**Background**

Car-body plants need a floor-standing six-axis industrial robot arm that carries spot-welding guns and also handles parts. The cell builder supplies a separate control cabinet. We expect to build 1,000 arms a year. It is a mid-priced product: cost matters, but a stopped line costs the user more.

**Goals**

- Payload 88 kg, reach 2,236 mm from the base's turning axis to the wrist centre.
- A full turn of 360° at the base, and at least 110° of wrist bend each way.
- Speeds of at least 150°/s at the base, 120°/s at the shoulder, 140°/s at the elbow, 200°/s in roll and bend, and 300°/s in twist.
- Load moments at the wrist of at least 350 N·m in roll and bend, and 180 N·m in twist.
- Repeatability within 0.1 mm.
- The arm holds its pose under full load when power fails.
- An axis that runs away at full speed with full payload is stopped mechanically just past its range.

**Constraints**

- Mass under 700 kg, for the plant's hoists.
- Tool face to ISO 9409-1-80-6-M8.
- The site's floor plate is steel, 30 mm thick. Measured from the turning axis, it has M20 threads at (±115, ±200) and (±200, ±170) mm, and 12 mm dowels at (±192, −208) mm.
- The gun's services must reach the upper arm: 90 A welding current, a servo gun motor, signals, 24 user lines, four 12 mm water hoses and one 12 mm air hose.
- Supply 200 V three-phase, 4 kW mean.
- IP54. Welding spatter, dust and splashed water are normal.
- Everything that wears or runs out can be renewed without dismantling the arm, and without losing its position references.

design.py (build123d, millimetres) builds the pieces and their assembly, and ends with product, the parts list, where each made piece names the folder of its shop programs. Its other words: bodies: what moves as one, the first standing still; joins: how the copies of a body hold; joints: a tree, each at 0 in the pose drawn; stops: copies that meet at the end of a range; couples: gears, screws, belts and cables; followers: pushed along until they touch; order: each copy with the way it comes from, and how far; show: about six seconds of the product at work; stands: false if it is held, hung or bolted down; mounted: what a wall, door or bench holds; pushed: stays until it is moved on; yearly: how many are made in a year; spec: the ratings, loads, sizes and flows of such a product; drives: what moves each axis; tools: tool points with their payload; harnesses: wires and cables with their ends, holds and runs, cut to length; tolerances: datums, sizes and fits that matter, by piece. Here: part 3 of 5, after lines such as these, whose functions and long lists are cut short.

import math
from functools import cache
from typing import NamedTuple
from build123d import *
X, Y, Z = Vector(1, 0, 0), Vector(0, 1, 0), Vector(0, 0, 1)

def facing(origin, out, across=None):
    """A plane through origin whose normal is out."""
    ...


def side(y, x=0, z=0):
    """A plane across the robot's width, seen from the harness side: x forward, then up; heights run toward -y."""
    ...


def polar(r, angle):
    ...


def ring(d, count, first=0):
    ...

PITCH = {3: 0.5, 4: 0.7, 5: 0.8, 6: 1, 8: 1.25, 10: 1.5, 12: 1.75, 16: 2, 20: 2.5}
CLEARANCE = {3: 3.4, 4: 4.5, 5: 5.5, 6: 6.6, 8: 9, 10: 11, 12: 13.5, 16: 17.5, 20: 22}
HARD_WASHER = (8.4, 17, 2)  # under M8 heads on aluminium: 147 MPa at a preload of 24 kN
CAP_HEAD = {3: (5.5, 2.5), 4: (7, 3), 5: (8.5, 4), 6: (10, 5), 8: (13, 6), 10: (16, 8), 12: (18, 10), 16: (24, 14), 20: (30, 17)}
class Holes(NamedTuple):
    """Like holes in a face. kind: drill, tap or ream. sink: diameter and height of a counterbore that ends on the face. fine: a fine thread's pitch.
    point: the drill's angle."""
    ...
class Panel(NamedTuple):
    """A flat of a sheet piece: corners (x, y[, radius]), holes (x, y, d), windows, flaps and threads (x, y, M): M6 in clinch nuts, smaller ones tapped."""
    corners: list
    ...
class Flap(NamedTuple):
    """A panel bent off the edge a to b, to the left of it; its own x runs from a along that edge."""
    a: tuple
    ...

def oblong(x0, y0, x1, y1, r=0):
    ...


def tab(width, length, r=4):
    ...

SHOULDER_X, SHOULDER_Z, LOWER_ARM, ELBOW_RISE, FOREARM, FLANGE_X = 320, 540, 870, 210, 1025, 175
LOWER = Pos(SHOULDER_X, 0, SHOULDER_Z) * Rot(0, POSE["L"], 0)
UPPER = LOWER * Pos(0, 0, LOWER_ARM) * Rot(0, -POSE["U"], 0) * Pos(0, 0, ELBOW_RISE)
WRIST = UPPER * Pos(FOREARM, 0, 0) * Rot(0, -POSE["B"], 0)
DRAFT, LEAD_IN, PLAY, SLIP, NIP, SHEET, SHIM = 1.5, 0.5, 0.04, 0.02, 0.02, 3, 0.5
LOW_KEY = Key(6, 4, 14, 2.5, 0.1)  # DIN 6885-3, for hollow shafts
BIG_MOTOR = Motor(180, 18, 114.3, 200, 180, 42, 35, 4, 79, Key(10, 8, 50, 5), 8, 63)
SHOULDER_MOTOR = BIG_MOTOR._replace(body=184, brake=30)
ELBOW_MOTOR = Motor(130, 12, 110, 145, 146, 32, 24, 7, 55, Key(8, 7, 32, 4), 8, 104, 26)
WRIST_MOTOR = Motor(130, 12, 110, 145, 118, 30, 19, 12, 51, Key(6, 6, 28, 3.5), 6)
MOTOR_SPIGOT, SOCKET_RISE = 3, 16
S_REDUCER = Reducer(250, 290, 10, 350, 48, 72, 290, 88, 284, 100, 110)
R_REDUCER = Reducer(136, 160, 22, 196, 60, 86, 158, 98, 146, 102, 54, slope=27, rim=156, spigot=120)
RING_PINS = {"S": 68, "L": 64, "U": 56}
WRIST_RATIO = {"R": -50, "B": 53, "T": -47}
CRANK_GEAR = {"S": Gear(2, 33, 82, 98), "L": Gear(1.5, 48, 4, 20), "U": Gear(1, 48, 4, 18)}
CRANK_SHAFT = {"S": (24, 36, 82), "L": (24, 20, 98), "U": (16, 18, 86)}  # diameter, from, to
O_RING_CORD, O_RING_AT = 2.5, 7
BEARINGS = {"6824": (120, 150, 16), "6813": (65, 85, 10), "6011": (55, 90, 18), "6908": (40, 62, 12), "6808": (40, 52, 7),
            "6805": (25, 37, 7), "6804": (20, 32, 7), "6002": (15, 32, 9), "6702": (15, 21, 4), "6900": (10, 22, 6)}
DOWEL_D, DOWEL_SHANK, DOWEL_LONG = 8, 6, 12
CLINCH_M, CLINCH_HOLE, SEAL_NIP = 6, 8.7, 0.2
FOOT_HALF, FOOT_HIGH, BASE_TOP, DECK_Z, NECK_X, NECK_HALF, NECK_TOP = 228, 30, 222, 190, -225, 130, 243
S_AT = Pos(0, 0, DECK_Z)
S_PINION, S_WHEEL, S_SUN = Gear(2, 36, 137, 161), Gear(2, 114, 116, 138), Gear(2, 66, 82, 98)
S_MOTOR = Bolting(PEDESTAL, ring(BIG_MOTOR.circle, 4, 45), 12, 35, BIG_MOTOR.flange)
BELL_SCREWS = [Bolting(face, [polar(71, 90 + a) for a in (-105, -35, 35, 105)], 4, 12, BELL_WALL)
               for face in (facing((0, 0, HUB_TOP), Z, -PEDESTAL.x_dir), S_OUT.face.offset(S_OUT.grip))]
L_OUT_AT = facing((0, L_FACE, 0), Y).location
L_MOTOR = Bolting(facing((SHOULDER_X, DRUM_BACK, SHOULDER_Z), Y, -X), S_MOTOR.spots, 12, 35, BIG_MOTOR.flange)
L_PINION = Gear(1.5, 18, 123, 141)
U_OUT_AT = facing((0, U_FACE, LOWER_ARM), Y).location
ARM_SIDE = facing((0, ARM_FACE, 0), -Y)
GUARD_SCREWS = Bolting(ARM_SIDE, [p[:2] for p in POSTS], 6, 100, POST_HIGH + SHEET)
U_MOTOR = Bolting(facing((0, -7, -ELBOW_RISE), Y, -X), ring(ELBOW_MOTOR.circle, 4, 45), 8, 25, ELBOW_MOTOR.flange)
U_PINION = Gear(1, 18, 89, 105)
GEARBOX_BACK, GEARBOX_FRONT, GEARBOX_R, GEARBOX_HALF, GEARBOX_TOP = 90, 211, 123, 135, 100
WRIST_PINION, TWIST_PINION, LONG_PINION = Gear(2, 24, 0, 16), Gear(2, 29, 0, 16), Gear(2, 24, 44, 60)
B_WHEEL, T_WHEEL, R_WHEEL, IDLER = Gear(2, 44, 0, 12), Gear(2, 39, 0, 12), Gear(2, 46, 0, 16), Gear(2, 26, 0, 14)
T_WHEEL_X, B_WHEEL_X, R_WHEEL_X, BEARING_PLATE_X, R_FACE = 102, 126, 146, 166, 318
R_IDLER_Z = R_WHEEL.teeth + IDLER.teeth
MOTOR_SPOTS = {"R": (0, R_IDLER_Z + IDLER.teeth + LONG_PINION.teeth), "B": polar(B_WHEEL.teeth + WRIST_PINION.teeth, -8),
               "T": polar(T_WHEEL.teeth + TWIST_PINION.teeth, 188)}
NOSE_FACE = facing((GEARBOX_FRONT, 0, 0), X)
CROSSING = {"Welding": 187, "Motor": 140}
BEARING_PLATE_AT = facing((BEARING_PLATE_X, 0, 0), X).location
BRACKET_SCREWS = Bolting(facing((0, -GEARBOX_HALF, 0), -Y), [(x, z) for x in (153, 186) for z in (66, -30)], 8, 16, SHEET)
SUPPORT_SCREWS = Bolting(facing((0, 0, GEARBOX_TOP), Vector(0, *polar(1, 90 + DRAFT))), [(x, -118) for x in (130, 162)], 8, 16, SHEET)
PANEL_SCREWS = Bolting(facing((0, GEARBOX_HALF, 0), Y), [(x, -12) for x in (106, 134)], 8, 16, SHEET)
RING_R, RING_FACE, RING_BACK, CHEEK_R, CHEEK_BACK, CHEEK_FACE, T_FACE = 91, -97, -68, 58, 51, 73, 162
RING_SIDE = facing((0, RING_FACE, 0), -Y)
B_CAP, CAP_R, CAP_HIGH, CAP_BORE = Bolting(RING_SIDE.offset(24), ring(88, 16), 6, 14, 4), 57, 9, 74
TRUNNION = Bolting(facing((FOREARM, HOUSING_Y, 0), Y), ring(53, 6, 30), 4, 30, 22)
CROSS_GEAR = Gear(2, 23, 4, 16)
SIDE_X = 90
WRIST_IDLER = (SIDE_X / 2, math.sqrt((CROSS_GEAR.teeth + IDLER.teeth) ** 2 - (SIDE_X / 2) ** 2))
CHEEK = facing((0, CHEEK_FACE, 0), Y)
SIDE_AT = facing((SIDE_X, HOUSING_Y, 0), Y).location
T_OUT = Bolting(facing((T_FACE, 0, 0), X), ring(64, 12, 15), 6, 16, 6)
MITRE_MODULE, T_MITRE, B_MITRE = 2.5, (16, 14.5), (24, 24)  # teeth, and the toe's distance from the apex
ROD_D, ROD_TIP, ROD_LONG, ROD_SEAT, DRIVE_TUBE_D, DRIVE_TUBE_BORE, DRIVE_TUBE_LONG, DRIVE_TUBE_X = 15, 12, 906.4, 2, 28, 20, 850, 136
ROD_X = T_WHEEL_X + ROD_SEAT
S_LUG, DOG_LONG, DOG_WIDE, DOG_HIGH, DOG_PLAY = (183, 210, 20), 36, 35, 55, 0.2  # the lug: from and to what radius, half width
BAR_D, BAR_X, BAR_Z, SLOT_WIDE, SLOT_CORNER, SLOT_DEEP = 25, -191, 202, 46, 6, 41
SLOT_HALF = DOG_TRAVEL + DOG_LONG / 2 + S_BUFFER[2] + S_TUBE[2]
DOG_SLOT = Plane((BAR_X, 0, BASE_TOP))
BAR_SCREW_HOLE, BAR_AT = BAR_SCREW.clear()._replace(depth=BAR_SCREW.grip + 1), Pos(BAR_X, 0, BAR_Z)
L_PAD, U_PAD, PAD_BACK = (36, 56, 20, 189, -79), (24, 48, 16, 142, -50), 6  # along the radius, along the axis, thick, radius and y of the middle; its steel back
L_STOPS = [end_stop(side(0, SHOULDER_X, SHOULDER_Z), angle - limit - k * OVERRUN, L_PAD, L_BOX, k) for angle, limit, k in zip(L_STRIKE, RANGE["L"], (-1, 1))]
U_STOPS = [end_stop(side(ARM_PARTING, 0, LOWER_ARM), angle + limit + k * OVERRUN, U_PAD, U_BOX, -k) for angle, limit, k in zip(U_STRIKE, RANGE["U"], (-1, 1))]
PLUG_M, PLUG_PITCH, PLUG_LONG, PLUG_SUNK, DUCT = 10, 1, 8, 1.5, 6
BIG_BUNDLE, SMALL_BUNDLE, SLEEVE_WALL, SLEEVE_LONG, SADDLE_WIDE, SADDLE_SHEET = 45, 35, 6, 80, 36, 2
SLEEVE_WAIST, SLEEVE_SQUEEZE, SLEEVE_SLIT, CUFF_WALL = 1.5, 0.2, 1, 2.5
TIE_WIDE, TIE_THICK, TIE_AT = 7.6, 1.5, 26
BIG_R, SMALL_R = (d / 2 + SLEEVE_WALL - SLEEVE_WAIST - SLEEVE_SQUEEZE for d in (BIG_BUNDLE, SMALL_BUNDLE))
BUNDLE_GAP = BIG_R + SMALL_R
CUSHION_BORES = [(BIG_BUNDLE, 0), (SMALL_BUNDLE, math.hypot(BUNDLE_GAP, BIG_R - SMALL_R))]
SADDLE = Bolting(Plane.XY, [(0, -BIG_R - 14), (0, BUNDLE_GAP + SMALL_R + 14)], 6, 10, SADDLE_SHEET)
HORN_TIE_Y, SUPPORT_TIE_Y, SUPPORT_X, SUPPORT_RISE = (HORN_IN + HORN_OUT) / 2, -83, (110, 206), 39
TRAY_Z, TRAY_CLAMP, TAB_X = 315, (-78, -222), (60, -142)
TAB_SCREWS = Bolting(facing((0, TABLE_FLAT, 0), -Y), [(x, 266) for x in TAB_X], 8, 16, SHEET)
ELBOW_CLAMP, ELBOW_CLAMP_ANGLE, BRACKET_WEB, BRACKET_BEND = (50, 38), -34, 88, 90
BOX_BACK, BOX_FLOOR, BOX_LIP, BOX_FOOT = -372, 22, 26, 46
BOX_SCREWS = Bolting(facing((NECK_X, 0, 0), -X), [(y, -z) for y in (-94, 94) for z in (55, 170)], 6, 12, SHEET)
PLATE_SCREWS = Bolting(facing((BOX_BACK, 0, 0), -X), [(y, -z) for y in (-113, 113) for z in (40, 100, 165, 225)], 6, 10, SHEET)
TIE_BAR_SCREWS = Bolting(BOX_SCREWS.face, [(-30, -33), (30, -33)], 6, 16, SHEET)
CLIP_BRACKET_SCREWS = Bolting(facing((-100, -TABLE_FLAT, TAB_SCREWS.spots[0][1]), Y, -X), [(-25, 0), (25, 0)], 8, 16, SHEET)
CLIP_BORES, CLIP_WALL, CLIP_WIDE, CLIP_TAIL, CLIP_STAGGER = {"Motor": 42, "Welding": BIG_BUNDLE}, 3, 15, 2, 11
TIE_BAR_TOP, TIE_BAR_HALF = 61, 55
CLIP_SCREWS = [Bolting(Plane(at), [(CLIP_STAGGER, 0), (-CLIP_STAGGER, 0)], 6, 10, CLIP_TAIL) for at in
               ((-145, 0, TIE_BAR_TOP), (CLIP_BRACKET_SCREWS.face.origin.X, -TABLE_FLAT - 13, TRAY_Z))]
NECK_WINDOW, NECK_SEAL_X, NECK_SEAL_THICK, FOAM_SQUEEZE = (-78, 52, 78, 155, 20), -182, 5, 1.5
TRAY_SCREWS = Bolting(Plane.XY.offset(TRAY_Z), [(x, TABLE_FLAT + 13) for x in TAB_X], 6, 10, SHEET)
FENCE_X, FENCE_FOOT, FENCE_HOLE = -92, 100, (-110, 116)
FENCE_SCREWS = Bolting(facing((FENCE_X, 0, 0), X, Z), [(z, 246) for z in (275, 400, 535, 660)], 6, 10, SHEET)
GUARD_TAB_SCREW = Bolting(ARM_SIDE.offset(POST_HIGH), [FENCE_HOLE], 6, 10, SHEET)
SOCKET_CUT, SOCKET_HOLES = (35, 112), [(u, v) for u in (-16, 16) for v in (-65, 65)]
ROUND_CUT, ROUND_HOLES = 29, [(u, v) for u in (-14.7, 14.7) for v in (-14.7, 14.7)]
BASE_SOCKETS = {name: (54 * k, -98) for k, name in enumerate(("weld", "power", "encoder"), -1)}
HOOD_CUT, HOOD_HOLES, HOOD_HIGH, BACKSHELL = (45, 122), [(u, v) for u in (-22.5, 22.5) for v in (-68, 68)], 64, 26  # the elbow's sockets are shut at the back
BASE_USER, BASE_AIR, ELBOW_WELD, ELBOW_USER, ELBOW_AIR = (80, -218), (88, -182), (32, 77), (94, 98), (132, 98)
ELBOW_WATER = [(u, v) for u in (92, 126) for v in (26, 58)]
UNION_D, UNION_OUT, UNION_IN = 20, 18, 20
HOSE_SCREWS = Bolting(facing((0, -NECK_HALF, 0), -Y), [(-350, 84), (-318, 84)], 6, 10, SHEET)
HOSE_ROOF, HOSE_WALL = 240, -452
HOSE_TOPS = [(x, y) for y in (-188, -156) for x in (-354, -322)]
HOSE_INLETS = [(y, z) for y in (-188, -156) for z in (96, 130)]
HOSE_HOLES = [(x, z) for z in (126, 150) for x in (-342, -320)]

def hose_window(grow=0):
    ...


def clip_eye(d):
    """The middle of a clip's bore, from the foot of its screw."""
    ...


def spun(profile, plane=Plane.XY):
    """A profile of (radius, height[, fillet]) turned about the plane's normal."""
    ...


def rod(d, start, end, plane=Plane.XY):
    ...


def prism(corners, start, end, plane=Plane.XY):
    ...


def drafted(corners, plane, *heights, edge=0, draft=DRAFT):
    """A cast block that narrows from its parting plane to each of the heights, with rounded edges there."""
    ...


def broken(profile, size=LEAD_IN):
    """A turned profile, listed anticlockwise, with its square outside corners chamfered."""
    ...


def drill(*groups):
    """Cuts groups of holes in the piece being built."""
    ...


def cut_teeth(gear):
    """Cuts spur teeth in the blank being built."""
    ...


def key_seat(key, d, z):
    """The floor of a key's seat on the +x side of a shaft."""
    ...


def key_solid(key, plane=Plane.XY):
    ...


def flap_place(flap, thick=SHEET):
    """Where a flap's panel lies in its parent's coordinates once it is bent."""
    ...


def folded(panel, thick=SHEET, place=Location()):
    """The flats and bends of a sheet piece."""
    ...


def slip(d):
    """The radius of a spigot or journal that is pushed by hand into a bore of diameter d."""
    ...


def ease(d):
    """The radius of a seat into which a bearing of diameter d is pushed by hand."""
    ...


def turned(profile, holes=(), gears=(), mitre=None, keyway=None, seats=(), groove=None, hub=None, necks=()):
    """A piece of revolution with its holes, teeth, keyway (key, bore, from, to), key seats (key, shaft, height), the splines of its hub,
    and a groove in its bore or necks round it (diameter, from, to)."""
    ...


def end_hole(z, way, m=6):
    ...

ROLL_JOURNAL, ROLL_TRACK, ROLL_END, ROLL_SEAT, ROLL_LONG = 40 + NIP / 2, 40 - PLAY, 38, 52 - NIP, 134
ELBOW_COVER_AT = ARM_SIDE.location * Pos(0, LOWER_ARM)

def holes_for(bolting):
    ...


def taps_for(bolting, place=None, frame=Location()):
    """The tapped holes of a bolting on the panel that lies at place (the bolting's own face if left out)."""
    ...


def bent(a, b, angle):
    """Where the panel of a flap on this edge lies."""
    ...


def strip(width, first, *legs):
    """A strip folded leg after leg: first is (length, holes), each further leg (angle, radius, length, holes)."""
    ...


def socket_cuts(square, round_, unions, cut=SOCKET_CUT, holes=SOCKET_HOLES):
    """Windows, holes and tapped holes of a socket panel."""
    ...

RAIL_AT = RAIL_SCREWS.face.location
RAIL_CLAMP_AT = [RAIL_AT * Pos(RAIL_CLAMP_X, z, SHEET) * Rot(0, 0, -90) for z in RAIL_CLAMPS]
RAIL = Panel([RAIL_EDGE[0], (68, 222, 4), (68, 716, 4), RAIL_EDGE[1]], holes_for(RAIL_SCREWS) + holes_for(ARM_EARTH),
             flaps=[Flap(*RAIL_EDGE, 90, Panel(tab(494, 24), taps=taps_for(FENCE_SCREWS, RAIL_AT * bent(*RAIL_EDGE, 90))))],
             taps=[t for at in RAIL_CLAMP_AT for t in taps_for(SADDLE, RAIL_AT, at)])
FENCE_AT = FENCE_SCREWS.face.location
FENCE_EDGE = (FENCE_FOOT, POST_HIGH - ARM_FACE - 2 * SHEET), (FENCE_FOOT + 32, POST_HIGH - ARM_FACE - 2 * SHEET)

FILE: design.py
FENCE = Panel([(FENCE_FOOT + 24, 233, 4), (806, 233, 2), (782, 260, 20), (722, 277, 20), (672, 277, 10), (650, 267, 20), (400, 275, 100), (305, 290, 30), (255, 320, 20),
               (184, 317, 20), (150, 297, 4), (FENCE_EDGE[1][0], 297, 2), *FENCE_EDGE[::-1]], holes_for(FENCE_SCREWS),
              flaps=[Flap(*FENCE_EDGE, -90, Panel(tab(32, 26), taps=taps_for(GUARD_TAB_SCREW, FENCE_AT * bent(*FENCE_EDGE, -90))))])

GUARD = Panel([(-127, 130, 10), (-126, 62, 70), (-62, 0, 70), (22, 0, 50), (57, 24, 12), (54, 76, 60), (36, 146, 20), (-6, 146, 18), (-14, 94, 8), (-98, 126, 20)],
              holes_for(GUARD_SCREWS) + holes_for(GUARD_TAB_SCREW))

TRAY_AT = TRAY_SCREWS.face.location
TRAY_CLAMP_AT = TRAY_AT * Pos(*TRAY_CLAMP, SHEET)
TRAY_EDGE = (-216, -112), (-216, -56)
TRAY_LEG = Flap((-192, -56), (-192, -96), -90, Panel(tab(40, 24.5)))  # lands on the turntable if the arm is leant on
TRAY = Panel([(-162, -212, 10), (-100, -212, 4), (-100, -274, 4), (-56, -274, 4), (-56, -212, 4), (76, -212, 4), (76, -176, 4), (-56, -176, 4), (-56, -128, 4), (-100, -128, 4),
              (-100, -172, 4), (-140, -172, 10), (-192, -104, 10), TRAY_LEG.a, *TRAY_EDGE[::-1], (-212, -140, 20)], holes_for(TRAY_SCREWS),
             flaps=[Flap(*TRAY_EDGE, 90, Panel(tab(56, 52), windows=[oblong(20, v, 36, v + 5, 2) for v in (10, 40)])), TRAY_LEG], taps=taps_for(SADDLE, TRAY_AT, TRAY_CLAMP_AT))

TAB_RISE = TRAY_Z - 2 * SHEET - TAB_SCREWS.spots[0][1]
TRAY_TAB = Panel([(-15, -15, 3), (15, -15, 3), (15, TAB_RISE), (-15, TAB_RISE)], [(0, 0, CLEARANCE[8])], [oblong(-6, TAB_RISE - 12, 6, TAB_RISE - 7, 2)],
                 flaps=[Flap((-15, TAB_RISE), (15, TAB_RISE), -90, Panel(tab(30, 26), taps=[(15, 10, 6)]))])

BRACKET_AT = BRACKET_SCREWS.face.location
BRACKET_EDGE, WEB_EDGE = ((144, -42), (144, 90)), ((0, BRACKET_WEB), (132, BRACKET_WEB))
CLAMP_PLATE_AT = BRACKET_AT * bent(*BRACKET_EDGE, BRACKET_BEND) * bent(*WEB_EDGE, -BRACKET_BEND)
ELBOW_CLAMP_AT = side(CLAMP_PLATE_AT.position.Y - SHEET, *ELBOW_CLAMP).location * Rot(0, 0, ELBOW_CLAMP_ANGLE - 90)
CLAMP_PLATE = Panel([(0, 0), (132, 0), (132, 104, 12), (98, 142, 12), (0, 64, 12)], taps=taps_for(SADDLE, CLAMP_PLATE_AT, ELBOW_CLAMP_AT))
ELBOW_BRACKET = Panel([BRACKET_EDGE[0], (200, -42, 4), (200, 90, 4), BRACKET_EDGE[1]], holes_for(BRACKET_SCREWS),
                      flaps=[Flap(*BRACKET_EDGE, BRACKET_BEND, Panel(tab(132, BRACKET_WEB, 0), windows=[oblong(30, 10, 90, 72, 8)], flaps=[Flap(*WEB_EDGE, -BRACKET_BEND, CLAMP_PLATE)]))])

SUPPORT_AT, SUPPORT_WIDE = SUPPORT_SCREWS.face.location, SUPPORT_X[1] - SUPPORT_X[0]
SUPPORT_EDGE = [(x, -107) for x in SUPPORT_X]
SUPPORT_SHELF = Panel(tab(SUPPORT_WIDE, 30), windows=[oblong(u - 2, 9, u + 2, 21, 1.5) for x in CROSSING.values() for u in (x - SUPPORT_X[0] - 11, x - SUPPORT_X[0] + 11)])
SUPPORT = Panel([*((x, -129, 4) for x in SUPPORT_X), *SUPPORT_EDGE[::-1]], holes_for(SUPPORT_SCREWS), flaps=[Flap(*SUPPORT_EDGE, 90, Panel(
    tab(SUPPORT_WIDE, SUPPORT_RISE - 4 * SHEET, 0), flaps=[Flap((0, SUPPORT_RISE - 4 * SHEET), (SUPPORT_WIDE, SUPPORT_RISE - 4 * SHEET), -90, SUPPORT_SHELF)]))])

USER_PANEL_AT = PANEL_SCREWS.face.location
SHELF_EDGE = (-6, 14), (146, 14)
SHELF_AT = USER_PANEL_AT * bent(*SHELF_EDGE, 90)
USER_PANEL = Panel([(-6, -26, 4), (146, -26, 4), *SHELF_EDGE[::-1]], holes_for(PANEL_SCREWS),
                   flaps=[Flap(*SHELF_EDGE, 90, Panel([(0, 0), (152, 0), (152, 153, 40), (0, 153, 4)], **socket_cuts([ELBOW_WELD], ELBOW_USER, [ELBOW_AIR, *ELBOW_WATER], HOOD_CUT, HOOD_HOLES)))])

BOX_AT, BOX_LONG, BOX_HIGH = Pos(0, 0, NECK_TOP - SHEET), NECK_X - BOX_BACK - 4 * SHEET, NECK_TOP - BOX_FLOOR - 2 * SHEET


def box_wall(way):
    """A side of the connector box with its two flanges; way is the sign of its y."""
    edge = [(x, way * (NECK_HALF - 2 * SHEET)) for x in (BOX_BACK + 2 * SHEET, NECK_X - 2 * SHEET)[::way]]
    wall = BOX_AT * bent(*edge, -90)
    back, front = [((0, 4), (0, BOX_HIGH - 4)), ((BOX_LONG, BOX_HIGH - 4), (BOX_LONG, 4))][::way]
    own = lambda bolting, at: taps_for(bolting._replace(spots=[s for s in bolting.spots if s[0] * way > 0]), wall * bent(*at, -90))
    flaps = [Flap(*back, -90, Panel(tab(BOX_HIGH - 8, BOX_LIP - 2 * SHEET), taps=own(PLATE_SCREWS, back))),
             Flap(*front, -90, Panel(tab(BOX_HIGH - 8, BOX_FOOT - 2 * SHEET), [(u, v, 7.5) for u, v, _ in own(BOX_SCREWS, front)]))]
    window = [(*tuple((wall.inverse() * HOSE_SCREWS.face.location * Pos(x, z)).position)[:2], r) for x, z, r in hose_window()]
    cuts = dict(windows=[window], taps=taps_for(HOSE_SCREWS, wall)) if way < 0 else {}
    return Flap(*edge, -90, Panel(oblong(0, -SHEET * (way > 0), BOX_LONG, BOX_HIGH), flaps=flaps, **cuts))


CONNECTOR_BOX = Panel(oblong(BOX_BACK, 2 * SHEET - NECK_HALF, NECK_X, NECK_HALF), flaps=[box_wall(-1)])
BOX_SIDE, BOX_SIDE_AT = box_wall(1).panel, BOX_AT * flap_place(box_wall(1))

PLATE_AT = PLATE_SCREWS.face.location
PLATE_CUTS = socket_cuts(BASE_SOCKETS.values(), BASE_USER, [BASE_AIR])
FLOOR_EDGE = (-NECK_HALF, -BOX_FLOOR - SHEET + 0.5), (NECK_HALF, -BOX_FLOOR - SHEET + 0.5)
CONNECTOR_PLATE = Panel([(-NECK_HALF, -NECK_TOP, 6), (NECK_HALF, -NECK_TOP, 6), *FLOOR_EDGE[::-1]], [(u, v, 7.5) for u, v in PLATE_SCREWS.spots] + PLATE_CUTS["holes"],
                        PLATE_CUTS["windows"],
                        [Flap(*FLOOR_EDGE, -90, Panel(tab(2 * NECK_HALF, NECK_X - BOX_BACK - SHEET - 0.5, 0)))],
                        PLATE_CUTS["taps"])
TIE_BAR_AT = TIE_BAR_SCREWS.face.location
TIE_BAR_EDGE = (TIE_BAR_HALF, 2 * SHEET - TIE_BAR_TOP), (-TIE_BAR_HALF, 2 * SHEET - TIE_BAR_TOP)
TIE_BAR = Panel([(TIE_BAR_HALF, -24, 3), (-TIE_BAR_HALF, -24, 3), *TIE_BAR_EDGE[::-1]], holes_for(TIE_BAR_SCREWS),
                flaps=[Flap(*TIE_BAR_EDGE, -90, Panel(tab(2 * TIE_BAR_HALF, 100), taps=taps_for(CLIP_SCREWS[0], TIE_BAR_AT * bent(*TIE_BAR_EDGE, -90))))])
CLIP_BRACKET_AT, CLIP_EDGE = CLIP_BRACKET_SCREWS.face.location, ((-38, TAB_RISE), (38, TAB_RISE))
CLIP_BRACKET = Panel([(-38, -15, 3), (38, -15, 3), *CLIP_EDGE[::-1]], holes_for(CLIP_BRACKET_SCREWS),
                     flaps=[Flap(*CLIP_EDGE, -90, Panel(tab(76, 50), taps=taps_for(CLIP_SCREWS[1], CLIP_BRACKET_AT * bent(*CLIP_EDGE, -90))))])
CLIPS_AT = {name: [bolting.face.location * Pos(*bolting.spots[k]) * Rot(0, 0, 180 * (j != k)) for j, bolting in enumerate(CLIP_SCREWS)] for k, name in enumerate(CLIP_BORES)}
NECK_HOLES = {name: tuple((CLIPS_AT[name][0] * Pos(*clip_eye(d))).position)[1:] for name, d in CLIP_BORES.items()}
# Two layers of sponge round the bundles and the tie bar shut the connector box off from the open cable way. Their knife slits are not drawn
NECK_SEAL = Panel(oblong(*(size + k * FOAM_SQUEEZE for size, k in zip(NECK_WINDOW, (-1, -1, 1, 1, 1)))), [(*NECK_HOLES[name], d - 0.5) for name, d in CLIP_BORES.items()],
                  [oblong(-TIE_BAR_HALF, TIE_BAR_TOP - SHEET, TIE_BAR_HALF, TIE_BAR_TOP - 0.5, 0.5)])

HOSE_BRACKET_AT = HOSE_SCREWS.face.location
ROOF_EDGE, INLET_EDGE = ((-374, HOSE_ROOF), (-302, HOSE_ROOF)), ((HOSE_WALL, 74), (HOSE_WALL, 160))
ROOF_AT, INLET_AT = HOSE_BRACKET_AT * bent(*ROOF_EDGE, 90), HOSE_BRACKET_AT * bent(*INLET_EDGE, 90)
ROOF_UNIONS = [Pos(x, y, HOSE_ROOF + 2 * SHEET) for x, y in HOSE_TOPS]
INLET_UNIONS = [facing((HOSE_WALL - SHEET, y, z), X).location for y, z in HOSE_INLETS]


def union_holes(place, unions):
    return [(*tuple((place.inverse() * at).position)[:2], UNION_D + 0.5) for at in unions]


HOSE_BRACKET = Panel([INLET_EDGE[0], (-440, 70), (-302, 70, 6), *ROOF_EDGE[::-1], (-404, 234, 6), (-404, 176, 6), (-420, 176, 6), INLET_EDGE[1]], holes_for(HOSE_SCREWS), [hose_window()],
                     [Flap(*ROOF_EDGE, 90, Panel(tab(72, 74, 0), union_holes(ROOF_AT, ROOF_UNIONS), flaps=[Flap((0, 74), (72, 74), 90, Panel(tab(72, 60)))])),
                      Flap(*INLET_EDGE, 90, Panel(tab(86, 72), union_holes(INLET_AT, INLET_UNIONS)))])
HOSE_GROMMET = Panel(hose_window(10), [(*at, 11.8) for at in HOSE_HOLES])

SADDLE_SLOPE = 2 * math.degrees(math.atan((BIG_R - SMALL_R) / BUNDLE_GAP))
# A clamp is in two parts: a flat-topped step over the small bundle, and an arch over the big one that ends on a stud in the step's tread.
TREAD_TOP, ARCH_FALL = 2 * SMALL_R + SADDLE_SHEET, 36
ARCH_HIGH, ARCH_ACROSS = polar(BIG_R + 4, ARCH_FALL)
ARCH_RUN = (BIG_R - 4 + ARCH_HIGH - TREAD_TOP) / math.sin(math.radians(ARCH_FALL))
ARCH_TREAD = BUNDLE_GAP - ARCH_ACROSS - polar(ARCH_RUN, ARCH_FALL)[0]
SADDLE_STRIP = strip(SADDLE_WIDE, (18, [(SADDLE_WIDE / 2, 8, 7)]), (90, 2, BIG_R - 4, ()), (-90 - ARCH_FALL, BIG_R, ARCH_RUN, ()),
                     (ARCH_FALL, 2, ARCH_TREAD + 13, [(SADDLE_WIDE / 2, ARCH_TREAD, 7)]))
STEP_STRIP = strip(SADDLE_WIDE, (21, [(SADDLE_WIDE / 2, 11, 7)]), (90, 2, 2 * SMALL_R - 8, ()), (-90, 4, SMALL_R + 14, [(SADDLE_WIDE / 2, SMALL_R - 4, SADDLE.m)]))


def sheet_piece(panel, thick=SHEET):
    with BuildPart() as piece:
        add(folded(panel, thick))
    return piece.part


def make_harness_rail():
    return sheet_piece(RAIL)


def make_harness_fence():
    return sheet_piece(FENCE)


def make_shoulder_guard():
    return sheet_piece(GUARD)


def make_harness_tray():
    return sheet_piece(TRAY)


def make_tray_tab():
    return sheet_piece(TRAY_TAB)


def make_elbow_bracket():
    return sheet_piece(ELBOW_BRACKET)


def make_harness_support():
    return sheet_piece(SUPPORT)


def make_user_panel():
    return sheet_piece(USER_PANEL)


def make_connector_box():
    return sheet_piece(CONNECTOR_BOX)


def make_box_side():
    return sheet_piece(BOX_SIDE)


def make_connector_plate():
    return sheet_piece(CONNECTOR_PLATE)


def make_tie_bar():
    return sheet_piece(TIE_BAR)


def make_clip_bracket():
    return sheet_piece(CLIP_BRACKET)


def make_neck_seal():
    return sheet_piece(NECK_SEAL, NECK_SEAL_THICK)


def make_hose_grommet():
    return sheet_piece(HOSE_GROMMET)


def make_hose_bracket():
    return sheet_piece(HOSE_BRACKET)

def make_saddle_clamp():
    return sheet_piece(SADDLE_STRIP, SADDLE_SHEET)


def make_saddle_step():
    return sheet_piece(STEP_STRIP, SADDLE_SHEET)


def make_harness_cushion():
    """Rubber round both bundles, slit underneath to go over them; the clamp lies in its waist, and ties shut its cuffs."""
    waist = SADDLE_WIDE / 2 + 0.2
    with BuildPart() as cushion:
        for d, x in CUSHION_BORES:
            r, cuff = d / 2 + SLEEVE_WALL, d / 2 + CUFF_WALL
            half = [(r - SLEEVE_WAIST, waist), (r, waist + 0.2), (r, waist + 3, 1), (cuff, waist + 3.5), (cuff, SLEEVE_LONG / 2, 1), (0, SLEEVE_LONG / 2)]
            add(spun([*half, *((p[0], -p[1], *p[2:]) for p in half[::-1])], Plane((x, 0, 0))))
        add([rod(d, -SLEEVE_LONG, SLEEVE_LONG, Plane((x, 0, 0))) for d, x in CUSHION_BORES], mode=Mode.SUBTRACT)
        add([prism(oblong(x - SLEEVE_SLIT / 2, -d, x + SLEEVE_SLIT / 2, 0), -SLEEVE_LONG, SLEEVE_LONG) for d, x in CUSHION_BORES], mode=Mode.SUBTRACT)
    return cushion.part


# ---------------------------------------------------------------- bought parts

def hexagon(flats):
    return ring(flats / math.cos(math.radians(30)), 6)


@cache
def make_cap_screw(m, length):
    head, key = CAP_HEAD[m]
    with BuildPart() as screw:
        add(spun([(0, -length), (m / 2 - 0.5, -length), (m / 2, 0.5 - length), (m / 2, 0), (head / 2, 0), (head / 2, 0.9 * m), (head / 2 - 0.1 * m, m), (0, m)]))
        add(prism(hexagon(key), 0.45 * m, m), mode=Mode.SUBTRACT)
    return screw.part


def make_button_screw(m, length):
    rim, high = 0.875 * m, 0.55 * m
    with BuildPart() as screw:
        add(spun([(0, -length), (m / 2 - 0.5, -length), (m / 2, 0.5 - length), (m / 2, 0), (rim, 0), (rim, 0.5), (0.65 * m, high, 0.5 * m), (0, high)]))
        add(prism(hexagon(2 * m / 3), 0.2 * m, high), mode=Mode.SUBTRACT)
    return screw.part


def make_ring(inside, outside, width):
    with BuildPart() as piece:
        with BuildSketch():
            Circle(outside / 2)
            Circle(inside / 2, mode=Mode.SUBTRACT)
        extrude(amount=width)
    return piece.part


def band(r, width, high, play=0):
    return [(r + play, 0.3 * width - play), (r + high + play, 0.3 * width - play), (r + high + play, 0.7 * width + play), (r + play, 0.7 * width + play)]


def raceway(size, play):
    inside, outside, width = BEARINGS[size]
    r = inside / 2 + 0.16 * (outside - inside) - play
    return [(r, 0), *band(r - play, width, -0.05 * (outside - inside), play), (r, width)]


def make_inner_ring(size):
    inside, _, width = BEARINGS[size]
    return turned([(inside / 2, 0), *raceway(size, PLAY), (inside / 2, width)])


def make_outer_ring(size):
    _, outside, width = BEARINGS[size]
    return turned([(outside / 2, 0), (outside / 2, width), *raceway(size, 0)[::-1]])


def make_lip_seal(shaft, outside, width):
    """The lip is drawn as it lies on the shaft"""
    r, out = shaft / 2, (outside + SEAL_NIP) / 2
    return turned([(r + 0.6, 0), (out, 0), (out, width), (out - 1.2, width), (out - 1.2, 1.2), (r + 1.6, 1.2), (r + 1.6, width - 1), (r, width - 1), (r, width - 2)])


def make_snap_ring(inside, outside, thick):
    with BuildPart() as piece:
        add(make_ring(inside, outside, thick))
        add(prism(oblong(0, -4, outside, 4), 0, thick), mode=Mode.SUBTRACT)
    return piece.part


def make_o_ring(inside):
    with BuildPart() as piece:
        Torus((inside + O_RING_CORD) / 2, O_RING_CORD / 2)
    return piece.part


def make_clinch_nut():
    return turned([(CLINCH_M / 2, -0.9), (CLINCH_HOLE / 2, -0.9), (CLINCH_HOLE / 2, 0), (5.5, 0), (5.5, 4), (CLINCH_M / 2, 4)])


def make_stud(m, length):
    return turned([(0, 0), (m / 2, 0), (m / 2, length - 0.6), (m / 2 - 0.6, length), (0, length)])


def make_lock_nut(m, flats, high):
    with BuildPart() as nut:
        add([prism(hexagon(flats), 0, 0.72 * high), spun([(0, 0), (0.46 * flats, 0), (0.46 * flats, high, 1), (0, high)])])
        add(rod(m, 0, high), mode=Mode.SUBTRACT)
    return nut.part


def make_cable_tie(d):
    """Drawn tight round that diameter, its tail cut off."""
    r, half = d / 2 + TIE_THICK, TIE_WIDE / 2
    with BuildPart() as tie:
        add([rod(2 * r, -half, half), prism(oblong(-5, r - 1, 5, r + 6, 1.5), -half, half)])
        add(rod(d, -half, half), mode=Mode.SUBTRACT)
    return tie.part


def make_clip(d):
    eye = facing(clip_eye(d), X)
    with BuildPart() as clip:
        add([rod(d + 2 * CLIP_WALL, -CLIP_WIDE / 2, CLIP_WIDE / 2, eye), prism(oblong(-CLIP_WIDE / 2, -7, CLIP_WIDE / 2, eye.origin.Y), 0, CLIP_TAIL)])
        add([rod(d, -CLIP_WIDE, CLIP_WIDE, eye), rod(CLEARANCE[6], 0, CLIP_TAIL)], mode=Mode.SUBTRACT)
    return clip.part


def make_key(key):
    with BuildPart() as piece:
        add(key_solid(key))
    return piece.part


def make_diamond_pin():
    """It is pressed in up to its shoulder. Its head bears on two lands across x, so it sets the angle and leaves the centring to the pilot."""
    r, head, half = (DOWEL_SHANK + NIP) / 2, (DOWEL_D - SLIP) / 2, DOWEL_LONG / 2
    with BuildPart() as pin:
        add(spun(broken([(0, -half), (r, -half), (r, 0), (head, 0), (head, half), (0, half)])))
        with BuildSketch():
            Circle(DOWEL_D)
            Polygon((3.4, 0), (0, 5), (-3.4, 0), (0, -5), mode=Mode.SUBTRACT)
        extrude(amount=half, mode=Mode.SUBTRACT)
    return pin.part


def make_stop_pad(size, bolting):
    long, wide, thick = size[:3]
    with BuildPart() as pad:
        add(prism(oblong(-long / 2, -wide / 2, long / 2, wide / 2, 4), 0, thick))
        drill(bolting._replace(face=Plane.XY, grip=PAD_BACK).clear(thick - PAD_BACK))
    return pad.part


def make_grease_plug():
    with BuildPart() as plug:
        add(rod(PLUG_M, -PLUG_LONG, 0))
        add(prism(hexagon(5), -4, 0), mode=Mode.SUBTRACT)
    return plug.part


def main_bearing(unit, play):
    return band(unit.carrier / 2, unit.length, 2, play)


def input_bearing(unit, play=0):
    return band(unit.bore / 2, unit.length, 2, play)


def make_reducer_case(unit, holes):
    r, front, groove = slip(unit.pilot), slip(unit.front), unit.flange_to + O_RING_AT
    seal = [(r, groove - 1.7), (unit.o_ring / 2, groove - 1.7), (unit.o_ring / 2, groove + 1.7), (r, groove + 1.7)] if unit.o_ring else []
    inside, hole = unit.carrier / 2 + 0.05, unit.bore / 2 + 0.5
    top = {S_REDUCER: [(138, unit.length), (138, 80), (inside, 80)], R_REDUCER: [(inside, unit.length)]}.get(unit, [(hole, unit.length), (hole, unit.length - 1.2), (inside, unit.length - 1.2)])
    swell = [(front, unit.flange_from - unit.slope), (unit.flange / 2, unit.flange_from)]
    profile = broken([(inside, unit.front_from), (front, unit.front_from), *swell, (unit.flange / 2, unit.flange_to), (r, unit.flange_to), *seal,
                      (r, unit.pilot_to), (unit.back / 2, unit.pilot_to), (unit.back / 2, unit.length), *top])
    return turned([(*p, unit.slope) if p in swell else p for p in profile] + main_bearing(unit, 0.05)[::-1], holes)


def crank_spots(axis):
    sun = {"S": S_SUN, "L": L_PINION, "U": U_PINION}[axis]
    return ring(sun.module * (sun.teeth + CRANK_GEAR[axis].teeth), 3)


def make_reducer_carrier(unit, holes, axis):
    end, r = 80 if unit is S_REDUCER else unit.length - 2, slip(unit.carrier)
    face = [(slip(unit.spigot), -5), (slip(unit.spigot), 0), (unit.rim / 2, 0), (unit.rim / 2, unit.front_from - 1), (r, unit.front_from - 1)] if unit.rim else [(r, 0)]
    with BuildPart() as carrier:
        add(spun([(unit.bore / 2, face[0][1]), (face[0][0] - LEAD_IN, face[0][1]), (face[0][0], face[0][1] + LEAD_IN), *face[1:], *main_bearing(unit, -SLIP / 2), (r, end), (unit.bore / 2, end),
                  *([] if axis else input_bearing(unit)[::-1])]))
        drill(*holes)
        if axis:
            (d, start, stop), gear = CRANK_SHAFT[axis], CRANK_GEAR[axis]
            add([rod(d + 0.06, start - 0.1, stop + 0.1, Plane((x, y, 0))) for x, y in crank_spots(axis)], mode=Mode.SUBTRACT)
            if gear.start < start:
                add(rod(2 * (crank_spots(axis)[0][0] + gear.tip + 2), 0, gear.end + 2), mode=Mode.SUBTRACT)
    return carrier.part


def make_reducer_crank(axis):
    (d, start, stop), gear = CRANK_SHAFT[axis], CRANK_GEAR[axis]
    with BuildPart() as crank:
        add([rod(2 * gear.tip, gear.start, gear.end), rod(d, start, stop)])
        cut_teeth(gear)
    return crank.part


def make_reducer_sleeve():
    """The hollow input of reducer R."""
    r, end = R_REDUCER.bore / 2 - PLAY, R_REDUCER.length - 2
    return turned([(ease(ROLL_END), 4), (r, 4), *input_bearing(R_REDUCER, -PLAY), (r, end), (ease(ROLL_END), end)], keyway=(LOW_KEY, ROLL_END, 4, end))


def make_reducer_shaft(unit, toe, shoulder, face, short, d, key, m):
    """The keyed input of a wrist reducer, measured from the apex of the bevel gear that it carries; it ends short of the reducer's far face."""
    r, end = unit.bore / 2 - PLAY, face - shoulder - 3
    with BuildPart() as shaft:
        add(spun([(0, short), (r, short), *input_bearing(unit, -PLAY), (r, end), (0, end)], facing((0, 0, face), -Z)))
        add([rod(d - SLIP, toe + 0.3, shoulder), rod(24, shoulder, shoulder + 3)])
        drill(end_hole(toe + 0.3, -1, m))
        add(key_solid(key, key_seat(key, d, (toe + shoulder - SHIM) / 2)), mode=Mode.SUBTRACT)
    return shaft.part


def cap_radius(motor):
    return 50 if motor.square > 150 else 40


def motor_sockets(motor):
    """The mouths of the power and the encoder socket; both face +x."""
    cap, out = -motor.body - motor.cap / 2, cap_radius(motor) + SOCKET_RISE
    if motor.box:
        return Vector(36 + SOCKET_RISE, -motor.square / 2 - 15, -motor.box), Vector(out, 0, cap)
    return Vector(out, 16, cap), Vector(out, -17, cap)


def rotor_profile(motor, play=0):
    drum, journal = 0.26 * motor.square + 10 * play, motor.shaft / 2 + 3 + play
    return [(0, -motor.body - play), (journal, -motor.body - play), (journal, 30 - motor.body - play), (drum, 30 - motor.body - play),
            (drum, play - motor.flange - 4), (journal, play - motor.flange - 4), (journal, motor.shoulder), (0, motor.shoulder)]


def make_motor_case(motor, screw):
    """Housing, stator, brake and encoder of a servomotor."""
    half, flats, cap = motor.square / 2, motor.square - 4, cap_radius(motor)
    stator, box = motor.body - motor.brake, round(0.23 * motor.square)
    octagon = lambda size: [(x, y, 6) for x, y in ring(size / math.cos(math.radians(22.5)), 8, 22.5)]
    with BuildPart() as case:
        add(prism(oblong(-half, -half, half, half, 0.13 * motor.square), -motor.flange, 0))
        add(rod(motor.pilot - SLIP, 0, MOTOR_SPIGOT))
        add(prism(octagon(flats - 4), -stator, -motor.flange))
        add([prism(octagon(flats), -b * stator, -a * stator) for a, b in ((0.05, 0.58), (0.6, 0.98))])
        if motor.brake:
            add(spun([(0, -motor.body), (0.8 * half, -motor.body, 5), (0.8 * half, -stator), (0, -stator)]))
        add(spun([(0, -motor.body - motor.cap), (cap, -motor.body - motor.cap, 8), (cap, -motor.body), (0, -motor.body)]))
        add(prism(oblong(0, -31, cap, 31, 4), -motor.body - motor.cap + 1, -motor.body))
        if motor.box:
            add(prism(oblong(-36, -half - 37, 36, 16 - half, 5), -motor.box - box, -motor.box + box))
        for at, d in zip(motor_sockets(motor), (40 if motor.box else 23, 12)):
            add(rod(d, -SOCKET_RISE - 1, 0, facing(at, X)))
        add(spun(rotor_profile(motor, 0.04)), mode=Mode.SUBTRACT)
        drill(Holes(Plane.XY, ring(motor.circle, 4, 45), CLEARANCE[screw], motor.flange, through=True))
    return case.part


def rotor_hole(motor):
    return Holes(Plane.XY.offset(motor.reach), [(0, 0)], motor.tap, 2.6 * motor.tap, "tap")


def make_motor_rotor(motor):
    with BuildPart() as rotor:
        add(spun(rotor_profile(motor)))
        add(rod(motor.shaft - 0.02, motor.shoulder, motor.reach))
        add(key_solid(motor.key, key_seat(motor.key, motor.shaft, motor.reach - motor.key.length / 2 - 5)))
        drill(rotor_hole(motor))
    return rotor.part


def make_square_socket():
    w, h = SOCKET_CUT
    with BuildPart() as socket:
        add([prism(oblong(-21.5, -70, 21.5, 70, 4), 0, 4), prism(oblong(-21.5, -60, 21.5, 60, 5), 4, 29), prism(oblong(1 - w / 2, 1 - h / 2, w / 2 - 1, h / 2 - 1, 3), -SHEET - 2, 0)])
        add(prism(oblong(-17, -55.5, 17, 55.5, 3), 14, 29), mode=Mode.SUBTRACT)
        drill(Holes(Plane.XY.offset(4), SOCKET_HOLES, CLEARANCE[4], 4, through=True))
    return socket.part


def make_hooded_socket():
    """Its flange stands on z = 0, with the hood and the gland over it and the mouth under the panel."""
    w, h = HOOD_CUT
    with BuildPart() as socket:
        add([prism(oblong(-28.5, -74, 28.5, 74, 4), 0, 4), drafted(oblong(-28.5, -62, 28.5, 62, 6), Plane.XY, 36, edge=3), prism(oblong(1 - w / 2, 1 - h / 2, w / 2 - 1, h / 2 - 1, 5), -29, 0)])
        add([prism([(y, x) for x, y in hexagon(54)], 36, 43), spun([(0, 43), (26, 43), (26, HOOD_HIGH, 6), (0, HOOD_HIGH)])])
        add(prism(oblong(-17, -55.5, 17, 55.5, 3), -29, -14), mode=Mode.SUBTRACT)
        drill(Holes(Plane.XY.offset(4), HOOD_HOLES, CLEARANCE[4], 4, through=True))
    return socket.part


def make_round_socket():
    with BuildPart() as socket:
        add([prism(oblong(-19, -19, 19, 19, 4), 0, 3), rod(32, 3, 22), rod(ROUND_CUT - 1, -SHEET - BACKSHELL, 0)])
        add(rod(26, 10, 22), mode=Mode.SUBTRACT)
        drill(Holes(Plane.XY.offset(3), ROUND_HOLES, CLEARANCE[3], 3, through=True))
    return socket.part


def make_union():
    """A bulkhead union for 12 mm hose; its collar stands on z = 0."""
    with BuildPart() as union:
        add([rod(UNION_D, -UNION_IN, 0), prism(hexagon(24), 0, 6), rod(19, 6, UNION_OUT)])
        add(rod(8, -UNION_IN, UNION_OUT), mode=Mode.SUBTRACT)
    return union.part


def make_union_nut():
    with BuildPart() as nut:
        add(prism(hexagon(24), -SHEET - 5, -SHEET))
        add(rod(UNION_D, -SHEET - 5, -SHEET), mode=Mode.SUBTRACT)
    return nut.part


# ---------------------------------------------------------------- gear trains

def point(place, *at):
    return (place * Pos(*at)).position


def way(place, direction):
    return point(place, *direction) - place.position


def along(frame, origin, direction):
    return frame * facing(origin, direction).location


SHAFTS, COUPLES, FLIP = {}, [], Rot(180, 0, 0)


def shaft(name, on, place):
    """A body that turns about the z axis of its place."""
    SHAFTS[name] = (on, place)
    return place


def tangents(a, b):
    """A point on the side where two spur or mitre gears mesh, and whether they turn the same way about their own axes."""
    parallel = abs(way(a, Z).dot(way(b, Z))) > 0.5
    pitch = (a.position + b.position) / 2 if parallel else a.position + way(a, Z) + way(b, Z)
    first, second = (way(at, Z).cross(pitch - at.position) for at in (a, b))
    return pitch, math.copysign(1, first.dot(second))


def mesh(name, on, place, teeth, mate, mate_teeth, between, carried=0):
    """A shaft whose gear is turned into mesh with its mate's; carried: what a turning carrier adds to the ratio."""
    other = SHAFTS[mate][1]
    pitch, sense = tangents(other, place)
    there, here = (math.degrees(math.atan2(p.Y, p.X)) for p in (point(at.inverse(), *pitch) for at in (other, place)))
    if between:
        COUPLES.append({"follows": name, "drive": mate, "ratio": sense * (mate_teeth / teeth + carried), "between": between})
    return shaft(name, on, place * Rot(0, 0, (here + (180 - sense * there * mate_teeth) / teeth) % (360 / teeth)))


def unit(name, axis, ratio, between):
    COUPLES.append({"follows": name, "drive": axis, "ratio": ratio, "between": between, "unit": True})


CRANKS_AT = {}
for axis, link, frame, sense, output in (("S", "base", S_AT, 1, "case"), ("L", "lower arm", LOWER * L_OUT_AT, -1, "carrier"), ("U", "lower arm", LOWER * U_OUT_AT, -1, "case")):
    CRANKS_AT[axis] = [shaft(f"{axis} crank {k}", link, frame * Pos(*spot)) for k, spot in enumerate(crank_spots(axis), 1)]
    for k in (1, 2, 3):
        unit(f"{axis} crank {k}", axis, sense * RING_PINS[axis], [f"Reducer {axis} crank-{k}", f"Reducer {axis} {output}-1"])

CENTRE_GEAR_AT = mesh("centre gear", "head", S_AT, S_SUN.teeth, "S crank 1", CRANK_GEAR["S"].teeth, ["Centre gear-1", "Reducer S crank-1"], 1 / RING_PINS["S"])
MOTOR_AT = {"S": S_MOTOR.face.location * FLIP, "L": L_MOTOR.face.location * FLIP, "U": UPPER * U_MOTOR.face.location * FLIP,
            **{axis: along(UPPER, (GEARBOX_BACK, *spot), X) * Rot(0, 0, 90 * (axis == "T")) for axis, spot in MOTOR_SPOTS.items()}}
ROTOR_AT = {"S": mesh("S rotor", "head", MOTOR_AT["S"], S_PINION.teeth, "centre gear", S_WHEEL.teeth, ["S input gear-1", "Centre wheel-1"])}
for axis, link, pinion in (("L", "head", L_PINION), ("U", "elbow", U_PINION)):
    ROTOR_AT[axis] = mesh(f"{axis} rotor", link, MOTOR_AT[axis], pinion.teeth, f"{axis} crank 1", CRANK_GEAR[axis].teeth,
                          [f"{axis} input gear-1", f"Reducer {axis} crank-1"], 1 / RING_PINS[axis])

ROLL_GEAR_AT = shaft("roll shaft", "elbow", along(UPPER, (R_WHEEL_X, 0, 0), X))
unit("roll shaft", "R", WRIST_RATIO["R"], ["Reducer R input-1", "Reducer R carrier-1"])
ROLL_STUD_AT = along(UPPER, (BEARING_PLATE_X, 0, R_IDLER_Z), -X)
ROLL_IDLER_AT = mesh("roll idler", "elbow", ROLL_STUD_AT * Pos(0, 0, 4), IDLER.teeth, "roll shaft", R_WHEEL.teeth, ["Idler gear-1", "Roll gear-1"])
ROTOR_AT["R"] = mesh("R rotor", "elbow", MOTOR_AT["R"], LONG_PINION.teeth, "roll idler", IDLER.teeth, ["Roll pinion-1", "Idler gear-1"])

APEX = UPPER * Pos(FOREARM, 0, 0)
BEND_BEVEL_AT = shaft("bend input", "forearm", along(APEX, (0, 0, 0), -Y) * Rot(0, 0, 180 / B_MITRE[0]))
unit("bend input", "B", WRIST_RATIO["B"], ["Reducer B input-1", "Reducer B case-1"])
TUBE_BEVEL_AT = mesh("drive tube", "forearm", along(APEX, (0, 0, 0), -X), B_MITRE[0], "bend input", B_MITRE[0], ["Tube bevel gear-1", "Bend bevel gear-1"])

SIDE_APEX = WRIST * Pos(SIDE_X, 0, 0)
TWIST_INPUT_AT = shaft("twist input", "wrist", along(SIDE_APEX, (0, 0, 0), X))
unit("twist input", "T", WRIST_RATIO["T"], ["Reducer T input-1", "Reducer T carrier-1"])
SIDE_SHAFT_AT = mesh("side shaft", "wrist", along(SIDE_APEX, (0, 0, 0), Y), T_MITRE[0], "twist input", T_MITRE[0], ["Bevel gear shaft-2", "Twist bevel gear-2"])
WRIST_STUD_AT = WRIST * CHEEK.location * Pos(*WRIST_IDLER)
WRIST_IDLER_AT = mesh("wrist idler", "wrist", WRIST_STUD_AT * Pos(0, 0, 4), IDLER.teeth, "side shaft", CROSS_GEAR.teeth, ["Idler gear-2", "Cross gear-2"])
CROSS_SHAFT_AT = mesh("cross shaft", "forearm", along(APEX, (0, 0, 0), Y), CROSS_GEAR.teeth, "wrist idler", IDLER.teeth, ["Cross gear-1", "Idler gear-2"])
ROD_BEVEL_AT = mesh("drive rod", "forearm", along(APEX, (0, 0, 0), -X), T_MITRE[0], "cross shaft", T_MITRE[0], ["Twist bevel gear-1", "Bevel gear shaft-1"])

# The tube's and the rod's lines, with z counted forward from the elbow.
TUBE_LINE, ROD_LINE = (at * FLIP * Pos(0, 0, -FOREARM) for at in (TUBE_BEVEL_AT, ROD_BEVEL_AT))
ROTOR_AT["B"] = mesh("B rotor", "elbow", MOTOR_AT["B"], WRIST_PINION.teeth, "drive tube", B_WHEEL.teeth, ["Wrist pinion-1", "Bend gear-1"])
ROTOR_AT["T"] = mesh("T rotor", "elbow", MOTOR_AT["T"], TWIST_PINION.teeth, "drive rod", T_WHEEL.teeth, ["Twist pinion-1", "Twist gear-1"])

# ---------------------------------------------------------------- parts list: what each piece is, and each copy's body and place

PIECES, COPIES, SHAPES, JOINS = {}, {}, {}, []
BLUE, BLACK, HERE = "#1272c2 paint", "black paint", Location()
YELLOW_ZINC = "brass"  # the look of yellow-passivated zinc on steel
GEAR_STEEL = "case-hardening steel 16MnCr5"
CAST_ALUMINIUM = "aluminium A356"  # the foundry delivers these castings in temper T6, with a proof stress of 180 MPa


def up(place, z):
    return place * Pos(0, 0, z)


def on(body, *places):
    return [(body, place) for place in places]


def made(name, material, finish, copies, **more):
    PIECES[name], COPIES[name] = {"folder": name.lower().replace(" ", "_"), "material": material, "finish": finish, **more}, copies


def bought(name, article, shape, copies, finish="steel", **more):
    """shape: the piece's function and its sizes."""
    PIECES[name], COPIES[name], SHAPES[name] = {"bought": article, "finish": finish, **more}, copies, shape


def each(*names):
    return [copy for name in names for copy in ([f"{name}-{k + 1}" for k in range(len(COPIES[name]))] if name in COPIES else [name])]


def threads(holes):
    return [{"male": False, "d": holes.d, "pitch": holes.fine or PITCH[holes.d], "from": holes.face.from_local_coords((u, v, 0)), "to": holes.face.from_local_coords((u, v, -holes.depth))}
            for u, v in holes.spots]


def thread(male, d, pitch, start, end):
    return [{"male": male, "d": d, "pitch": pitch, "from": [0, 0, start], "to": [0, 0, end]}]


def cap_screws(name, m, length, copies, finish="blackened steel"):
    bought(name, f"ISO4762 M{m}x{length}", (make_cap_screw, m, length), copies, finish)


def screws(name, bolting, body, frame=HERE, finish="blackened steel"):
    cap_screws(name, bolting.m, bolting.length, on(body, *bolting.places(frame)), finish)


def washers(name, finish="blackened steel"):
    """Hardened washers for the screws of that name, whose heads would sink into aluminium."""
    bought(f"{name} washer", "hardened washer {} x {} x {}, 300 HV".format(*HARD_WASHER), (make_ring, *HARD_WASHER),
           [(body, up(at, -HARD_WASHER[2])) for body, at in COPIES[f"{name} screw"]], finish, material="steel")


def shims(name, inside, outside, copies):
    bought(name, f"shim pack {inside} x {outside} x {SHIM}, in steps of 0.02", (make_ring, inside + 0.1, outside, SHIM), copies, material="steel")


def bearing(name, size, *seats, kind="2RS"):
    """Each seat: place, the inner ring's body and shaft (None if it slides there), the outer ring's body and housing."""
    inside, outside, width = BEARINGS[size]
    article = f"BEARING {size}" if inside < 30 and kind == "2RS" else f"deep groove ball bearing {size} {kind}, {inside} x {outside} x {width}"
    bought(f"{name} inner ring", article, (make_inner_ring, size), [(s[1], s[0]) for s in seats], material="bearing steel 100Cr6")
    bought(f"{name} outer ring", article, (make_outer_ring, size), [(s[3], s[0]) for s in seats], material="bearing steel 100Cr6")
    for k, (_, _, journal, _, housing) in enumerate(seats, 1):
        JOINS.extend([f"{name} {part} ring-{k}", mate, "press"] for part, mate in (("inner", journal), ("outer", housing)) if mate)


def lip_seal(name, size, body, place, housing, rubber="NBR"):
    bought(name, "radial shaft lip seal {} x {} x {}, {} on a steel case".format(*size, rubber), (make_lip_seal, *size), on(body, place), "black rubber", material=f"rubber {rubber}")
    JOINS.append([f"{name}-1", housing, "press"])


def reducer(axis, size, article, case, carrier):
    """case and carrier: body, place, groups of holes and grams."""
    for part, (body, place, holes, grams) in (("case", case), ("carrier", carrier)):
        shape = (make_reducer_case, size, holes) if part == "case" else (make_reducer_carrier, size, holes, axis if axis in RING_PINS else None)
        tapped = [thread for group in holes if group.kind == "tap" for thread in threads(group)]
        bought(f"Reducer {axis} {part}", article, shape, on(body, place), BLUE if part == "case" or size.rim else "steel", material="steel", grams=grams, **({"threads": tapped} if tapped else {}))
    if axis in RING_PINS:
        bought(f"Reducer {axis} crank", article, (make_reducer_crank, axis), [(f"{axis} crank {k}", at) for k, at in enumerate(CRANKS_AT[axis], 1)],
               material="steel", grams={"S": 600, "L": 830, "U": 310}[axis])
    if size.o_ring:
        bought(f"{axis} O-ring", f"ORING {size.o_ring}x{O_RING_CORD}", (make_o_ring, size.o_ring), on(case[0], up(case[1], size.flange_to + O_RING_AT)), "black rubber", material="rubber NBR")
    return article


made("Base", "cast iron", BLUE, on("base", HERE))
made("Head", "ductile iron", BLUE, on("head", HERE))
made("Lower arm", "ductile iron", BLUE, on("lower arm", LOWER))
made("Elbow casing", CAST_ALUMINIUM, BLUE, on("elbow", UPPER))
made("Nose", CAST_ALUMINIUM, BLUE, on("elbow", UPPER * NOSE_FACE.location))
made("Forearm", CAST_ALUMINIUM, BLUE, on("forearm", UPPER))
made("Wrist body", CAST_ALUMINIUM, BLUE, on("wrist", WRIST))
made("Gear cover", "aluminium A356", BLUE, on("wrist", WRIST * CHEEK.location))
made("Bend cover", CAST_ALUMINIUM, BLUE, on("wrist", WRIST * RING_SIDE.location))
made("Bend cap", "aluminium 6061-T6", BLUE, on("wrist", WRIST * B_CAP.face.location))
made("Tool flange", "steel C45", YELLOW_ZINC, on("flange", WRIST * T_OUT.face.location))
made("Bearing plate", "steel C45", "steel", on("elbow", UPPER * BEARING_PLATE_AT))
made("Cable tube", "steel C45", "blackened steel", on("base", S_AT))
made("Trunnion", "steel C45", "steel", on("forearm", UPPER * TRUNNION.face.location))
made("Side housing", "steel C45", "steel", on("wrist", WRIST * SIDE_AT))
made("Shoulder cover", "acetal (POM)", "white plastic", on("lower arm", LOWER * ARM_SIDE.location))
made("Elbow cover", "acetal (POM)", "white plastic", on("lower arm", LOWER * ELBOW_COVER_AT))
made("Bell mouth", "acetal (POM)", "white plastic", [(body, bolting.face.location) for body, bolting in zip(("head", "base"), BELL_SCREWS)])
made("Stop dog", "alloy steel 42CrMo4", "blackened steel", on("stop dog", up(DOG_SLOT.location, DOG_PLAY - SLOT_DEEP)))
made("Stop bar", "alloy steel 42CrMo4", BLUE, on("base", BAR_AT))
S_TUBES = [along(BAR_AT, (0, k * SLOT_HALF, 0), -k * Y) for k in (-1, 1)]
made("S crush tube", "mild steel S235", BLUE, on("base", *S_TUBES))
PADS = (("L", L_PAD, L_STOPS, "head", HERE), ("U", U_PAD, U_STOPS, "lower arm", LOWER))
for axis, _, stops, body, frame in PADS:
    made(f"{axis} crush tube", "mild steel S235", BLUE, on(body, *(frame * stop.screws.face.location for stop in stops)))

PINION_SEAT = WRIST_MOTOR.shoulder
BEVEL_SHAFTS = [("cross shaft", CROSS_SHAFT_AT), ("side shaft", SIDE_SHAFT_AT)]
STUDS = [("elbow", ROLL_STUD_AT), ("wrist", WRIST_STUD_AT)]
for name, copies in {"Centre gear": on("centre gear", CENTRE_GEAR_AT), "Centre wheel": on("centre gear", CENTRE_GEAR_AT),
                     **{f"{axis} input gear": on(f"{axis} rotor", ROTOR_AT[axis]) for axis in "SLU"},
                     "Roll pinion": on("R rotor", up(ROTOR_AT["R"], PINION_SEAT)), "Roll gear": on("roll shaft", ROLL_GEAR_AT),
                     "Wrist pinion": on("B rotor", up(ROTOR_AT["B"], PINION_SEAT + 40) * FLIP), "Twist pinion": on("T rotor", up(ROTOR_AT["T"], PINION_SEAT)),
                     "Bend gear": on("drive tube", up(TUBE_LINE, B_WHEEL_X)), "Twist gear": on("drive rod", up(ROD_LINE, T_WHEEL_X)),
                     "Idler gear": [("roll idler", ROLL_IDLER_AT), ("wrist idler", WRIST_IDLER_AT)], "Bevel gear shaft": BEVEL_SHAFTS,
                     "Cross gear": [(body, up(at, CHEEK_FACE)) for body, at in BEVEL_SHAFTS], "Twist bevel gear": [("drive rod", ROD_BEVEL_AT), ("twist input", TWIST_INPUT_AT)],
                     "Tube bevel gear": on("drive tube", TUBE_BEVEL_AT), "Bend bevel gear": on("bend input", BEND_BEVEL_AT)}.items():
    made(name, GEAR_STEEL, "steel", copies)
made("Drive tube", "alloy steel 42CrMo4", "steel", on("drive tube", up(TUBE_LINE, DRIVE_TUBE_X)))
made("Drive rod", "alloy steel 42CrMo4", "steel", on("drive rod", up(ROD_LINE, ROD_X)))
made("Idler stud", "alloy steel 42CrMo4", "steel", STUDS)
JOINS += [[*pair, "press"] for pair in (("Drive tube-1", "Tube bevel gear-1"), ("Drive rod-1", "Twist bevel gear-1"), ("Centre gear-1", "Centre wheel-1"), ("Cable tube-1", "Base-1"),
                                        *zip(each("Bevel gear shaft"), each("Cross gear")))]

CLAMPS = [("head", TRAY_CLAMP_AT), *on("lower arm", *(LOWER * at for at in RAIL_CLAMP_AT)), ("elbow", UPPER * ELBOW_CLAMP_AT)]

CUSHIONS = [(body, along(at, (0, 0, BIG_R), X) * Rot(0, 0, -SADDLE_SLOPE / 2)) for body, at in CLAMPS]
TABS = [up(at, -SHEET) for at in TAB_SCREWS.places()]
LOADED = ("Harness tray", "Tray tab", "Clip bracket", "Elbow bracket", "Harness support", "User panel", "Hose bracket", "Shoulder guard")  # these stand out, and bear 200 N from a hand
for name, finish, copies in (("Harness rail", BLACK, on("lower arm", LOWER * RAIL_AT)), ("Harness fence", BLUE, on("lower arm", LOWER * FENCE_AT)),
                             ("Shoulder guard", BLACK, on("lower arm", LOWER * GUARD_TAB_SCREW.face.location)), ("Harness tray", BLACK, on("head", TRAY_AT)),
                             ("Tray tab", YELLOW_ZINC, on("head", *TABS)), ("Elbow bracket", BLACK, on("elbow", UPPER * BRACKET_AT)),
                             ("Harness support", BLACK, on("elbow", UPPER * SUPPORT_AT)), ("User panel", BLACK, on("elbow", UPPER * USER_PANEL_AT)),
                             ("Connector box", BLUE, on("base", BOX_AT)), ("Box side", BLUE, on("base", BOX_SIDE_AT)), ("Connector plate", BLUE, on("base", PLATE_AT)),
                             ("Hose bracket", BLACK, on("base", HOSE_BRACKET_AT)),
                             ("Tie bar", "zinc steel", on("base", TIE_BAR_AT)), ("Clip bracket", YELLOW_ZINC, on("head", CLIP_BRACKET_AT)),
                             ("Saddle clamp", "zinc steel", [(body, at * Pos(-SADDLE_WIDE / 2, -BIG_R - 22)) for body, at in CLAMPS]),
                             ("Saddle step", "zinc steel", [(body, at * Pos(SADDLE_WIDE / 2, BUNDLE_GAP + SMALL_R + 25) * Rot(0, 0, 180)) for body, at in CLAMPS])):
    made(name, "structural steel S355" if name in LOADED else "steel DC01", finish, copies)
made("Harness cushion", "rubber NBR", "black rubber", CUSHIONS)
made("Hose grommet", "rubber EPDM", "black rubber", on("base", up(HOSE_BRACKET_AT, -2 * SHEET)))
made("Neck seal", "foam", "black rubber", on("base", *(Plane.YZ.offset(NECK_SEAL_X + k * NECK_SEAL_THICK).location for k in (0, 1))))
JOINS += [["Hose grommet-1", "Connector box-1", "glue"], *([copy, "Tie bar-1", "glue"] for copy in each("Neck seal"))]

# Motors: size, body, kW and N m at 1,500 rpm, brake N m, grams, flange screw
MOTORS = {"S": (BIG_MOTOR, "head", 3.0, 19.1, 24, 19500, 12), "L": (SHOULDER_MOTOR, "head", 4.4, 28.4, 43, 23500, 12), "U": (ELBOW_MOTOR, "elbow", 2.5, 15.9, 20, 13500, 8),
          **{axis: (WRIST_MOTOR, "elbow", 0.9, 5.7, 10, 7500, 8) for axis in "RBT"}}
# Windings: N m an ampere, and top rpm. At the axes' full speed (3,150 to 4,010 rpm) they raise 162 to 175 V against the 200 V supply.
WINDINGS = {"S": (0.85, 3500), "L": (0.72, 4200), "U": (0.72, 4200), **{axis: (0.76, 4000) for axis in "RBT"}}
